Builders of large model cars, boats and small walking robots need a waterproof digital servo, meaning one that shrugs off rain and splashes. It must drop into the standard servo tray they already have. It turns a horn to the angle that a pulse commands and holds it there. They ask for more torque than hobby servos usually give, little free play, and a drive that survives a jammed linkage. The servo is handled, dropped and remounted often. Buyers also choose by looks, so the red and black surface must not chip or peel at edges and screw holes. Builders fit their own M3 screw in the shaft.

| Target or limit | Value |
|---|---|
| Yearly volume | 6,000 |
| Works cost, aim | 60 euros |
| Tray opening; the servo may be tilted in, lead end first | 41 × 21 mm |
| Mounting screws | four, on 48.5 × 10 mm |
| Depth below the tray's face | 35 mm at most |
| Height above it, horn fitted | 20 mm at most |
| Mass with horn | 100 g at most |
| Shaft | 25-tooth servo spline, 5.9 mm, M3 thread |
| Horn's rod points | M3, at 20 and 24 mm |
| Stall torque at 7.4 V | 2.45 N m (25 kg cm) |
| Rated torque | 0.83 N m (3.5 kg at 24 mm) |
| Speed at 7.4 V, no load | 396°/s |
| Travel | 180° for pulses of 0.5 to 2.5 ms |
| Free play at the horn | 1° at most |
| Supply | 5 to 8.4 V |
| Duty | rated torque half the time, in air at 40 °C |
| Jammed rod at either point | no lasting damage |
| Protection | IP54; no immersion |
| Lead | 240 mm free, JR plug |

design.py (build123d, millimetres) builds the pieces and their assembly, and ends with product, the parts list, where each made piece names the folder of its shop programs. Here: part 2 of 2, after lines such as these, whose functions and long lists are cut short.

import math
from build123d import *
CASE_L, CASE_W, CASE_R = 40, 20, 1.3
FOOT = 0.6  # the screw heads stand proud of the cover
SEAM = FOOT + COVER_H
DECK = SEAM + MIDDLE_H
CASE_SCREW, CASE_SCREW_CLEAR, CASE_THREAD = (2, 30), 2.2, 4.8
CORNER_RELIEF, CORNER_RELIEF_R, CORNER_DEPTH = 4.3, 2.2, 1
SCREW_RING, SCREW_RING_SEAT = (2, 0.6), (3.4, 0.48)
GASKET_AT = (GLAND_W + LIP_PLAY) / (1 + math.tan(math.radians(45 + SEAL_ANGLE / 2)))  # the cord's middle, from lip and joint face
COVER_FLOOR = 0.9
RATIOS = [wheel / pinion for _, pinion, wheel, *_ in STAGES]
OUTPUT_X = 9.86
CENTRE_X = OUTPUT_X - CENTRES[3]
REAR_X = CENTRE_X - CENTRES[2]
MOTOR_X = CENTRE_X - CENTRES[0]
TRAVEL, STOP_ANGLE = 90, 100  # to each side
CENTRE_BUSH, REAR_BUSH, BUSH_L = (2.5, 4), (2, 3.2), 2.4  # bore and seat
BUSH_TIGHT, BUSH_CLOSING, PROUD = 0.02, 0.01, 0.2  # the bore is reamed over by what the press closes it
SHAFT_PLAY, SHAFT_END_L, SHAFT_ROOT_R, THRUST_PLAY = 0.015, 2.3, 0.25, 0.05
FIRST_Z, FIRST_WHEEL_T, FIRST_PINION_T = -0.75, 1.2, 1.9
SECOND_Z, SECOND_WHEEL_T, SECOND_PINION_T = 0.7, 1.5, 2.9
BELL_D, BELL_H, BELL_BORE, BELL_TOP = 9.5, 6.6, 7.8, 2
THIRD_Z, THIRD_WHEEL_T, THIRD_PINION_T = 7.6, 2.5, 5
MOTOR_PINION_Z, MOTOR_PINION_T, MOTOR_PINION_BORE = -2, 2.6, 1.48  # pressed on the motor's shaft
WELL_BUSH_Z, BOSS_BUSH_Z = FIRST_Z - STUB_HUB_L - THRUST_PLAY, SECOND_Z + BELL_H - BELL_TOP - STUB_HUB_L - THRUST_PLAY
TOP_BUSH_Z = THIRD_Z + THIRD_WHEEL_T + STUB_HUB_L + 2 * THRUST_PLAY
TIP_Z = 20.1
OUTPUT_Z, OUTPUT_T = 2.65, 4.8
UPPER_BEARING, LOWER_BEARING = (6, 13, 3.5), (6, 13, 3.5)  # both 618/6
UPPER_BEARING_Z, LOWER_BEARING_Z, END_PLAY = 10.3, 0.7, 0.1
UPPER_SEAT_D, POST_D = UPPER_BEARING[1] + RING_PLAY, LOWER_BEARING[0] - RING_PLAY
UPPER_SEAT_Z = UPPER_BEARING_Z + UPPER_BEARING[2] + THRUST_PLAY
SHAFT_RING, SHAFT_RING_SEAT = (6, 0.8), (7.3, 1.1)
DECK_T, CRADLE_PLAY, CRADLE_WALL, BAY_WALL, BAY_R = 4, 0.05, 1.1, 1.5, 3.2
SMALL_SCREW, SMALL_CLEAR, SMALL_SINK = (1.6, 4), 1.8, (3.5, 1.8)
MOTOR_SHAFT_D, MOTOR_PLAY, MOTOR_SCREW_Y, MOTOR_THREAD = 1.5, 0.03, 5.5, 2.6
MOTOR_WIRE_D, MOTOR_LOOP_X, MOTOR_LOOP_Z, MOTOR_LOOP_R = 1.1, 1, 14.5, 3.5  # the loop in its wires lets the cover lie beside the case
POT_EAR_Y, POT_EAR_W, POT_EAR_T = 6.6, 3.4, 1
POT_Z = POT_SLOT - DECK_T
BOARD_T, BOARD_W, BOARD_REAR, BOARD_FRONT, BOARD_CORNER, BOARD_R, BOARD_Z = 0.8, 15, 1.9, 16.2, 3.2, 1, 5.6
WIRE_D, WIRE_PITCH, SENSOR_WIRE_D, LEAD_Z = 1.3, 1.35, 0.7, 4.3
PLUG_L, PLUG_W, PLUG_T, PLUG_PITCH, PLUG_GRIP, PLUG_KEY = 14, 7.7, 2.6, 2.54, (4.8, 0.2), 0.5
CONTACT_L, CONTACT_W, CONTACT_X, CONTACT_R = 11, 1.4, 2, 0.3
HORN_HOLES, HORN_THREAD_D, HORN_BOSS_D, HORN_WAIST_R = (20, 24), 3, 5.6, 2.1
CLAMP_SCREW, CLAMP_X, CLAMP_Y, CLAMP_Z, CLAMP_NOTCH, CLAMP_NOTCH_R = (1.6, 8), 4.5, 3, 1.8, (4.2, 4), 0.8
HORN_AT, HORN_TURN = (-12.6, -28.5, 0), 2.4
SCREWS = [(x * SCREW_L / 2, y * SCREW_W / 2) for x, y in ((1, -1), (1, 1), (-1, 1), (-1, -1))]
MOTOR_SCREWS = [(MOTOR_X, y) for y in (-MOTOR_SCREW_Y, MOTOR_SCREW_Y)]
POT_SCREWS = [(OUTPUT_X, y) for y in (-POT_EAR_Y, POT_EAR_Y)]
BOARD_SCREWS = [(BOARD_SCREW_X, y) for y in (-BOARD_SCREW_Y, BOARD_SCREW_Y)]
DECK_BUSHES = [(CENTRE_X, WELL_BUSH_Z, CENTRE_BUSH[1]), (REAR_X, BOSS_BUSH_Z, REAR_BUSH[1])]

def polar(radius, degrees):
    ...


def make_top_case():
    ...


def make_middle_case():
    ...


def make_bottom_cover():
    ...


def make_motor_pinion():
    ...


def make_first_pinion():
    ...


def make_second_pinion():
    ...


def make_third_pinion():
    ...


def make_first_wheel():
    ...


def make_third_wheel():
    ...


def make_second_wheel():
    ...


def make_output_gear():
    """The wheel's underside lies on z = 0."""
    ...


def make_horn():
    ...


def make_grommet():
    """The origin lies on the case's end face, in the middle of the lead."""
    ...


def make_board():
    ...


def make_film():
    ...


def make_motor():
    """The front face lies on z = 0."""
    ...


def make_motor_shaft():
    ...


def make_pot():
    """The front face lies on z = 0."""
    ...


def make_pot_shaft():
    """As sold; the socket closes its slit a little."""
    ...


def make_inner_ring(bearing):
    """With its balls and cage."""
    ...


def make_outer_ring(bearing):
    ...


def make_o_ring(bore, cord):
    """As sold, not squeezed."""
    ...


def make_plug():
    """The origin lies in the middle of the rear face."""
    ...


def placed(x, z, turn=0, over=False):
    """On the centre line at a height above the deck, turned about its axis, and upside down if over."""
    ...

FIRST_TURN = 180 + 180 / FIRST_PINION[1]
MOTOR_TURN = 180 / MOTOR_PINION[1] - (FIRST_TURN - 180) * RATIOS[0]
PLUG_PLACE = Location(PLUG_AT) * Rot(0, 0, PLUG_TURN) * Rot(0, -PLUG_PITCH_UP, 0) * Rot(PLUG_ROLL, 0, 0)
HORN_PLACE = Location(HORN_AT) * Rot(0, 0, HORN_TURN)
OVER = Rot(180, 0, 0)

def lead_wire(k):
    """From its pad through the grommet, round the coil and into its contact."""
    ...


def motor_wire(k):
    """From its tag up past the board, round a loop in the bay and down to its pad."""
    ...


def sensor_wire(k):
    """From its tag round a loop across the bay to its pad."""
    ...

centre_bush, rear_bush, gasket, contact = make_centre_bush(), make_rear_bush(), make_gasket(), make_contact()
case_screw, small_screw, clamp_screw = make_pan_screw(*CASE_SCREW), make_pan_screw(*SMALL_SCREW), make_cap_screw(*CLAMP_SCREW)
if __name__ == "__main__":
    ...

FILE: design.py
    screw_ring = make_o_ring(*SCREW_RING)
    assembly = Compound(children=[
        placed(0, 0) * make_middle_case(),  # Middle case-1
        placed(0, 0) * make_top_case(),  # Top case-1
        Location((0, 0, SEAM)) * make_bottom_cover(),  # Bottom cover-1
        *[Location((0, 0, z + GASKET_AT)) * gasket for z in (DECK, SEAM)],  # Case gasket
        *[Location((x, y, FOOT + CORNER_DEPTH)) * OVER * case_screw for x, y in SCREWS],  # Case screw
        *[Location((x, y, FOOT + CORNER_DEPTH + SCREW_RING_SEAT[1] / 2)) * screw_ring for x, y in SCREWS],  # Screw ring
        placed(MOTOR_X, -DECK_T) * make_motor(),  # Motor-1
        placed(MOTOR_X, -DECK_T) * make_motor_shaft(),  # Motor shaft-1
        *[Location((x, y, DECK - SMALL_SINK[1])) * small_screw for x, y in MOTOR_SCREWS],  # Motor screw
        placed(MOTOR_X, MOTOR_PINION_Z, MOTOR_TURN) * make_motor_pinion(),  # Motor pinion-1
        *[placed(CENTRE_X, z, over=over) * centre_bush for z, over in ((WELL_BUSH_Z, True), (TOP_BUSH_Z, False))],  # Centre bush
        *[placed(REAR_X, z, over=over) * rear_bush for z, over in ((BOSS_BUSH_Z, True), (TOP_BUSH_Z, False))],  # Rear bush
        placed(CENTRE_X, FIRST_Z, FIRST_TURN) * make_first_wheel(),  # First wheel-1
        placed(CENTRE_X, FIRST_Z + FIRST_WHEEL_T, FIRST_TURN, over=True) * make_first_pinion(),  # First pinion-1
        placed(REAR_X, SECOND_Z) * make_second_wheel(),  # Second wheel-1
        placed(REAR_X, SECOND_Z + BELL_H, over=True) * make_second_pinion(),  # Second pinion-1
        placed(CENTRE_X, THIRD_Z) * make_third_wheel(),  # Third wheel-1
        placed(CENTRE_X, THIRD_Z) * make_third_pinion(),  # Third pinion-1
        placed(OUTPUT_X, OUTPUT_Z) * make_output_gear(),  # Output gear-1
        placed(OUTPUT_X, LOWER_BEARING_Z) * make_inner_ring(LOWER_BEARING),  # Lower bearing inner ring-1
        placed(OUTPUT_X, LOWER_BEARING_Z) * make_outer_ring(LOWER_BEARING),  # Lower bearing outer ring-1
        placed(OUTPUT_X, UPPER_BEARING_Z) * make_inner_ring(UPPER_BEARING),  # Upper bearing inner ring-1
        placed(OUTPUT_X, UPPER_BEARING_Z) * make_outer_ring(UPPER_BEARING),  # Upper bearing outer ring-1
        placed(OUTPUT_X, UPPER_SEAT_Z + SHAFT_RING_SEAT[1] / 2) * make_o_ring(*SHAFT_RING),  # Shaft ring-1
        placed(OUTPUT_X, POT_Z) * make_pot(),  # Potentiometer-1
        placed(OUTPUT_X, POT_Z) * make_pot_shaft(),  # Potentiometer shaft-1
        *[Location((x, y, DECK - DECK_T - POT_EAR_T)) * OVER * small_screw for x, y in POT_SCREWS],  # Sensor screw
        Location((0, 0, BOARD_Z)) * make_board(),  # Board-1
        *[Location((x, y, BOARD_Z + BOARD_T)) * small_screw for x, y in BOARD_SCREWS],  # Board screw
        Location((0, 0, FOOT + COVER_FLOOR)) * make_film(),  # Insulating film-1
        Location((CASE_L / 2, 0, LEAD_Z)) * make_grommet(),  # Grommet-1
        PLUG_PLACE * make_plug(),  # Plug-1
        *[PLUG_PLACE * Pos(CONTACT_X, side * PLUG_PITCH, 0) * contact for side in (-1, 0, 1)],  # Plug contact
        HORN_PLACE * make_horn(),  # Horn-1
        *[HORN_PLACE * Rot(0, 0, turn) * Pos(CLAMP_X, -CLAMP_Y, CLAMP_Z) * Rot(90, 0, 0) * clamp_screw for turn in (0, 180)],  # Clamp screw
    ])

    MOTOR_UNIT = "coreless motor 17 x 20, shaft 1.5, 7.4 V, 18200 rpm, 1.95 ohm, 3.76 mN m/A, 0.12 A idle, 13.8 mN m at 3.8 A stalled, plastic brush cap"
    POT_UNIT = "sealed servo potentiometer 5k linear, 220 deg, slit shaft 3 with two flats"
    UPPER_UNIT, LOWER_UNIT = [f"ball bearing 618/6, open, 6 x 13 x 3.5, C0 440 N, {place} seat" for place in ("upper", "lower")]
    PLUG_UNIT = "JR servo plug, 3 sockets at 2.54, keyed, 3 A, 5 A peak"
    ALUMINIUM, RED = "aluminium 6061-T6", "#c2232e anodised aluminium"
    TOUGH_STEEL, CASE_STEEL = "alloy steel 42CrMo4", "case-hardening steel 16MnCr5"
    ABOVE, BELOW = [0, 0, 1], [0, 0, -1]

    def ring(unit, grams):
        return {"bought": unit, "material": "bearing steel", "finish": "ground steel", "grams": grams}

    def hinge(name, x, z, **more):
        return {"name": name, "type": "hinge", "on": "case", "moves": name, "at": [x, 0, DECK + z], "axis": ABOVE, **more}

    def copies(name, count):
        return [f"{name}-{k + 1}" for k in range(count)]

    def across(side):
        return [side * v for v in polar(1, HORN_TURN - 90)] + [0]

    def fit(size, d, z, x=0):
        return {"at": [x, 0, z], "d": d, "size": size}

    def bush_fits(bore, seat):
        return {"features": [fit("JS7", bore + BUSH_CLOSING, BUSH_L / 2), fit("js6", seat + BUSH_TIGHT, BUSH_L / 2)]}

    def journal_fits(bush, face, wheel):
        return {"features": [fit("js6", bush[0] - SHAFT_PLAY, z) for z in (-face - SHAFT_END_L / 2, wheel + SHAFT_END_L / 2)]}

    product = {
        "name": "Waterproof digital servo, standard size, 25 kg cm, with clamping horn",
        "yearly": 6000,
        "pieces": {
            "Top case": {"folder": "top_case", "material": ALUMINIUM, "finish": RED},
            "Middle case": {"folder": "middle_case", "material": ALUMINIUM, "finish": "#1b1b1d anodised aluminium"},
            "Bottom cover": {"folder": "bottom_cover", "material": ALUMINIUM, "finish": RED},
            "Horn": {"folder": "horn", "material": ALUMINIUM, "finish": RED},
            "Motor pinion": {"folder": "motor_pinion", "material": "brass C360", "finish": "brass"},
            "First wheel": {"folder": "first_wheel", "material": TOUGH_STEEL, "finish": "steel"},
            "First pinion": {"folder": "first_pinion", "material": TOUGH_STEEL, "finish": "steel"},
            "Second wheel": {"folder": "second_wheel", "material": TOUGH_STEEL, "finish": "steel"},
            "Second pinion": {"folder": "second_pinion", "material": CASE_STEEL, "finish": "steel"},
            "Third wheel": {"folder": "third_wheel", "material": CASE_STEEL, "finish": "steel"},
            "Third pinion": {"folder": "third_pinion", "material": CASE_STEEL, "finish": "steel"},
            "Output gear": {"folder": "output_gear", "material": CASE_STEEL, "finish": "nickel"},
            "Centre bush": {"folder": "centre_bush", "material": "phosphor bronze", "finish": "bronze"},
            "Rear bush": {"folder": "rear_bush", "material": "phosphor bronze", "finish": "bronze"},
            "Grommet": {"folder": "grommet", "material": "rubber NBR", "finish": "black rubber"},
            "Board": {"folder": "board", "material": "FR4", "finish": "green plastic"},
            "Insulating film": {"folder": "film", "material": "PET", "finish": "clear"},
            "Motor": {"bought": MOTOR_UNIT, "material": "steel, nickel plated", "finish": "nickel", "grams": 18.7,
                      "threads": [{"male": False, "d": SMALL_SCREW[0], "pitch": 0.35, "from": [0, y, 0], "to": [0, y, -MOTOR_THREAD]} for _, y in MOTOR_SCREWS]},
            "Motor shaft": {"bought": MOTOR_UNIT, "material": "stainless steel", "finish": "steel", "grams": 0.3},
            "Potentiometer": {"bought": POT_UNIT, "material": "PBT", "finish": "black plastic", "grams": 1},
            "Potentiometer shaft": {"bought": POT_UNIT, "material": "brass", "finish": "brass", "grams": 0.7},
            "Upper bearing inner ring": ring(UPPER_UNIT, 0.95),
            "Upper bearing outer ring": ring(UPPER_UNIT, 0.95),
            "Lower bearing inner ring": ring(LOWER_UNIT, 0.95),
            "Lower bearing outer ring": ring(LOWER_UNIT, 0.95),
            "Case screw": {"bought": "long pan head screw M2 x 30, cross recess", "material": "steel", "finish": "blackened steel", "grams": 0.85,
                           "threads": [{"male": True, "d": CASE_SCREW[0], "pitch": 0.4, "from": [0, 0, -CASE_SCREW[1] / 2], "to": [0, 0, -CASE_SCREW[1]]}]},
            "Motor screw": {"bought": "ISO7045 M1.6x4"},
            "Sensor screw": {"bought": "ISO7045 M1.6x4"},
            "Board screw": {"bought": "ISO7045 M1.6x4"},
            "Clamp screw": {"bought": "ISO4762 M1.6x8", "finish": "blackened steel"},
            "Shaft ring": {"bought": "ORING 6x0.8", "material": "rubber NBR", "finish": "black rubber"},
            "Screw ring": {"bought": "ORING 2x0.6", "material": "rubber NBR", "finish": "black rubber"},
            "Case gasket": {"bought": "O-ring 30 x 0.6 NBR, cord within 0.05", "material": "rubber NBR", "finish": "black rubber", "grams": 0.04},
            "Plug": {"bought": PLUG_UNIT, "material": "PBT", "finish": "black plastic", "grams": 0.25},
            "Plug contact": {"bought": PLUG_UNIT, "material": "brass, gold plated", "finish": "gold", "grams": 0.08},
        },
        "bodies": {
            "case": ["Middle case-1"],
            "output": ["Output gear-1", "Lower bearing outer ring-1", "Upper bearing inner ring-1", "Potentiometer shaft-1"],
            "third gear": ["Third wheel-1", "Third pinion-1"],
            "second gear": ["Second wheel-1", "Second pinion-1"],
            "first gear": ["First wheel-1", "First pinion-1"],
            "rotor": ["Motor shaft-1", "Motor pinion-1"],
        },
        "joins": [
            ["Motor pinion-1", "Motor shaft-1", "press"],
            *[[f"{name} pinion-1", f"{name} wheel-1", "press"] for name in ("First", "Second", "Third")],
            *[[f"{name} bush-{k}", case, "press"] for name in ("Centre", "Rear") for k, case in ((1, "Middle case-1"), (2, "Top case-1"))],
            *[[part, "Output gear-1", "press"] for part in ("Lower bearing outer ring-1", "Upper bearing inner ring-1")],
            ["Insulating film-1", "Bottom cover-1", "glue"],  # cut from self-adhesive film
        ],
        # These bands keep the press fits tight and the gear shafts' play small.
        "tolerances": {
            "Middle case": {"features": [*[fit("JS7", seat, z - BUSH_L / 2, x) for x, z, seat in DECK_BUSHES], fit("h7", POST_D, LOWER_BEARING_Z + LOWER_BEARING[2] / 2, OUTPUT_X)]},
            "Top case": {"features": [fit("JS7", seat, TOP_BUSH_Z + BUSH_L / 2, x) for x, _, seat in DECK_BUSHES]},
            "Centre bush": bush_fits(*CENTRE_BUSH),
            "Rear bush": bush_fits(*REAR_BUSH),
            "Second pinion": journal_fits(REAR_BUSH, SECOND_PINION_T, BELL_TOP),
            "Third pinion": journal_fits(CENTRE_BUSH, THIRD_PINION_T, THIRD_WHEEL_T),
            "Motor pinion": {"features": [fit("H7", MOTOR_PINION_BORE, MOTOR_PINION_T / 2)]},
        },
        "joints": [
            hinge("output", OUTPUT_X, OUTPUT_Z, range=[-TRAVEL, TRAVEL]),  # the controller's range; the lug meets its stops at 100 degrees
            hinge("third gear", CENTRE_X, THIRD_Z),
            hinge("second gear", REAR_X, SECOND_Z),
            hinge("first gear", CENTRE_X, FIRST_Z),
            hinge("rotor", MOTOR_X, MOTOR_PINION_Z),
        ],
        "couples": [
            {"follows": "third gear", "drive": "output", "ratio": -RATIOS[3], "between": ["Third pinion-1", "Output gear-1"]},
            {"follows": "second gear", "drive": "third gear", "ratio": -RATIOS[2], "between": ["Second pinion-1", "Third wheel-1"]},
            {"follows": "first gear", "drive": "second gear", "ratio": -RATIOS[1], "between": ["First pinion-1", "Second wheel-1"]},
            {"follows": "rotor", "drive": "first gear", "ratio": -RATIOS[0], "between": ["Motor pinion-1", "First wheel-1"]},
        ],
        # The controller holds the motor to 3.4 A on any supply: 3.76 x (3.4 - 0.12) = 12.3 mN m, x 276 x 0.73 = 2.47 N m at stall.
        # 0.73 is what four meshes and three plain bearings leave at a friction of 0.1. 18200 rpm / 276 = 396 degrees a second.
        # The output has about 0.5 degrees of backlash.
        "drives": [{"joint": "output", "by": ["Motor-1", "Motor shaft-1"], "rated": 0.83, "peak": 2.45, "speed": 396, "brake": False}],
        "tools": [{"on": "Output gear-1", "at": [OUTPUT_X + HORN_HOLES[-1], 0, DECK + TIP_Z], "payload_kg": 3.5}],
        # Supply rail: 5 to 8.4 V from the receiver by the red and brown wires (22 AWG), 0.12 A running, 3.4 A at most; cutting it is the stop.
        # 3.3 V rail: regulator U1 on the board, 10 mA, for controller U2 and the potentiometer.
        # Motor: two wires (24 AWG) to the bridge Q1 to Q4 (5 A) with its gate driver U3. U2 limits the current by the shunt R1, and cuts it when stalled for 4 s or hot.
        # U2 reads the supply by R6 and R7, and keeps the low switches off under 4.6 V, before U3 locks out.
        # Potentiometer: three wires to the board, the wiper on an analogue input of U2.
        # Command: the orange wire, pulses of 0.5 to 2.5 ms, on a timer input of U2. There is no brake.
        # The lead's three wires are one ribbon. Each wire's conductor goes on through its hole in the board, or into its crimp or onto its tag
        "cables": [
            *[{"d": WIRE_D, "finish": colour, "through": lead_wire(k)} for k, colour in enumerate(("#55302c plastic", "#e0201a plastic", "#f58a1f plastic"))],
            *[{"d": MOTOR_WIRE_D, "finish": colour, "through": motor_wire(k)} for k, colour in enumerate(("black plastic", "red plastic"))],
            *[{"d": SENSOR_WIRE_D, "finish": colour, "through": sensor_wire(k)} for k, colour in enumerate(("red plastic", "white plastic", "black plastic"))],
        ],
        # Teeth, shafts and rings get a synthetic grease with PTFE, and screws thread locker. The shaft ring goes over the spline on a thin sleeve.
        # The lead, with its plug on, is threaded through the grommet in the cover, and soldered to the board from above.
        # The cover then lies beside the case while the looped wires of motor and sensor are soldered to the board
        "order": [
            {"put": ["Middle case-1"]},
            {"put": ["Centre bush-1", "Rear bush-1"], "from": ABOVE, "travel": 10},
            {"group": "motor", "steps": [{"put": ["Motor-1", "Motor shaft-1"]}, {"put": ["Motor pinion-1"], "from": ABOVE, "travel": 6}]},
            {"put": ["@motor"], "from": BELOW, "travel": 28},
            {"put": copies("Motor screw", 2), "from": ABOVE, "travel": 20},
            {"put": ["Potentiometer-1", "Potentiometer shaft-1"], "from": BELOW, "travel": 34},
            {"put": copies("Sensor screw", 2), "from": BELOW, "travel": 26},
            {"group": "first gear", "steps": [{"put": ["First pinion-1"]}, {"put": ["First wheel-1"], "from": BELOW, "travel": 4}]},
            {"put": ["@first gear"], "from": ABOVE, "travel": 10},
            {"group": "second gear", "steps": [{"put": ["Second wheel-1"]}, {"put": ["Second pinion-1"], "from": ABOVE, "travel": 6}]},
            {"put": ["@second gear"], "from": ABOVE, "travel": 10},
            {"group": "third gear", "steps": [{"put": ["Third pinion-1"]}, {"put": ["Third wheel-1"], "from": ABOVE, "travel": 6}]},
            {"group": "output", "steps": [{"put": ["Output gear-1"]},
                                          {"put": ["Lower bearing inner ring-1", "Lower bearing outer ring-1"], "from": BELOW, "travel": 5},
                                          {"put": ["Upper bearing inner ring-1", "Upper bearing outer ring-1"], "from": ABOVE, "travel": 11},
                                          {"put": ["Shaft ring-1"], "from": ABOVE, "travel": 8}, {"put": ["@third gear"], "from": [-1, 0, 0], "travel": 8}]},
            {"put": ["@output"], "from": ABOVE, "travel": 18},
            {"put": ["Case gasket-1"], "from": ABOVE, "travel": 22},
            {"group": "top", "steps": [{"put": ["Top case-1"]}, {"put": ["Centre bush-2", "Rear bush-2"], "from": BELOW, "travel": 15}]},
            {"put": ["@top"], "from": ABOVE, "travel": 22},
            {"group": "cover", "steps": [{"put": ["Bottom cover-1"]}, {"put": ["Insulating film-1"], "from": ABOVE, "travel": 8}, {"put": ["Grommet-1"], "from": [1, 0, 0], "travel": 5},
                                         {"put": ["Plug-1", *copies("Plug contact", 3)], "from": ABOVE, "travel": 6}, {"put": ["Board-1"], "from": ABOVE, "travel": 5},
                                         {"put": copies("Board screw", 2), "from": ABOVE, "travel": 7}, {"put": ["Case gasket-2"], "from": ABOVE, "travel": 4}]},
            {"put": ["@cover"], "from": BELOW, "travel": 10},
            {"put": copies("Screw ring", 4), "from": BELOW, "travel": 4},
            {"put": copies("Case screw", 4), "from": BELOW, "travel": 34},
            {"group": "horn", "steps": [{"put": ["Horn-1"]}, {"put": ["Clamp screw-1"], "from": across(1), "travel": 14}, {"put": ["Clamp screw-2"], "from": across(-1), "travel": 14}]},
            {"put": ["@horn"], "from": ABOVE, "travel": 10},
        ],
        "show": [
            {"move": {"output": TRAVEL}, "seconds": 1.2},
            {"move": {"output": -TRAVEL}, "seconds": 2},
            {"move": {"output": TRAVEL / 2}, "seconds": 1.6},
            {"move": {"output": 0}, "seconds": 1.2},
        ],
        "beside": ["Horn-1", *copies("Clamp screw", 2)],
        "spec": {"grams": 94, "volts": 7.4, "ip": 54, "mates": [["Output gear-1", "M3"], ["Horn-1", "M3"]],
                 "loads": [{"joint": "output", "newton_metres": 2.45}],
                 "work": [{"drive": "rotor", "by": "motor", "out": "output", "travel": 2 * TRAVEL, "newtons": 830, "rated": 12.3}]},
    }
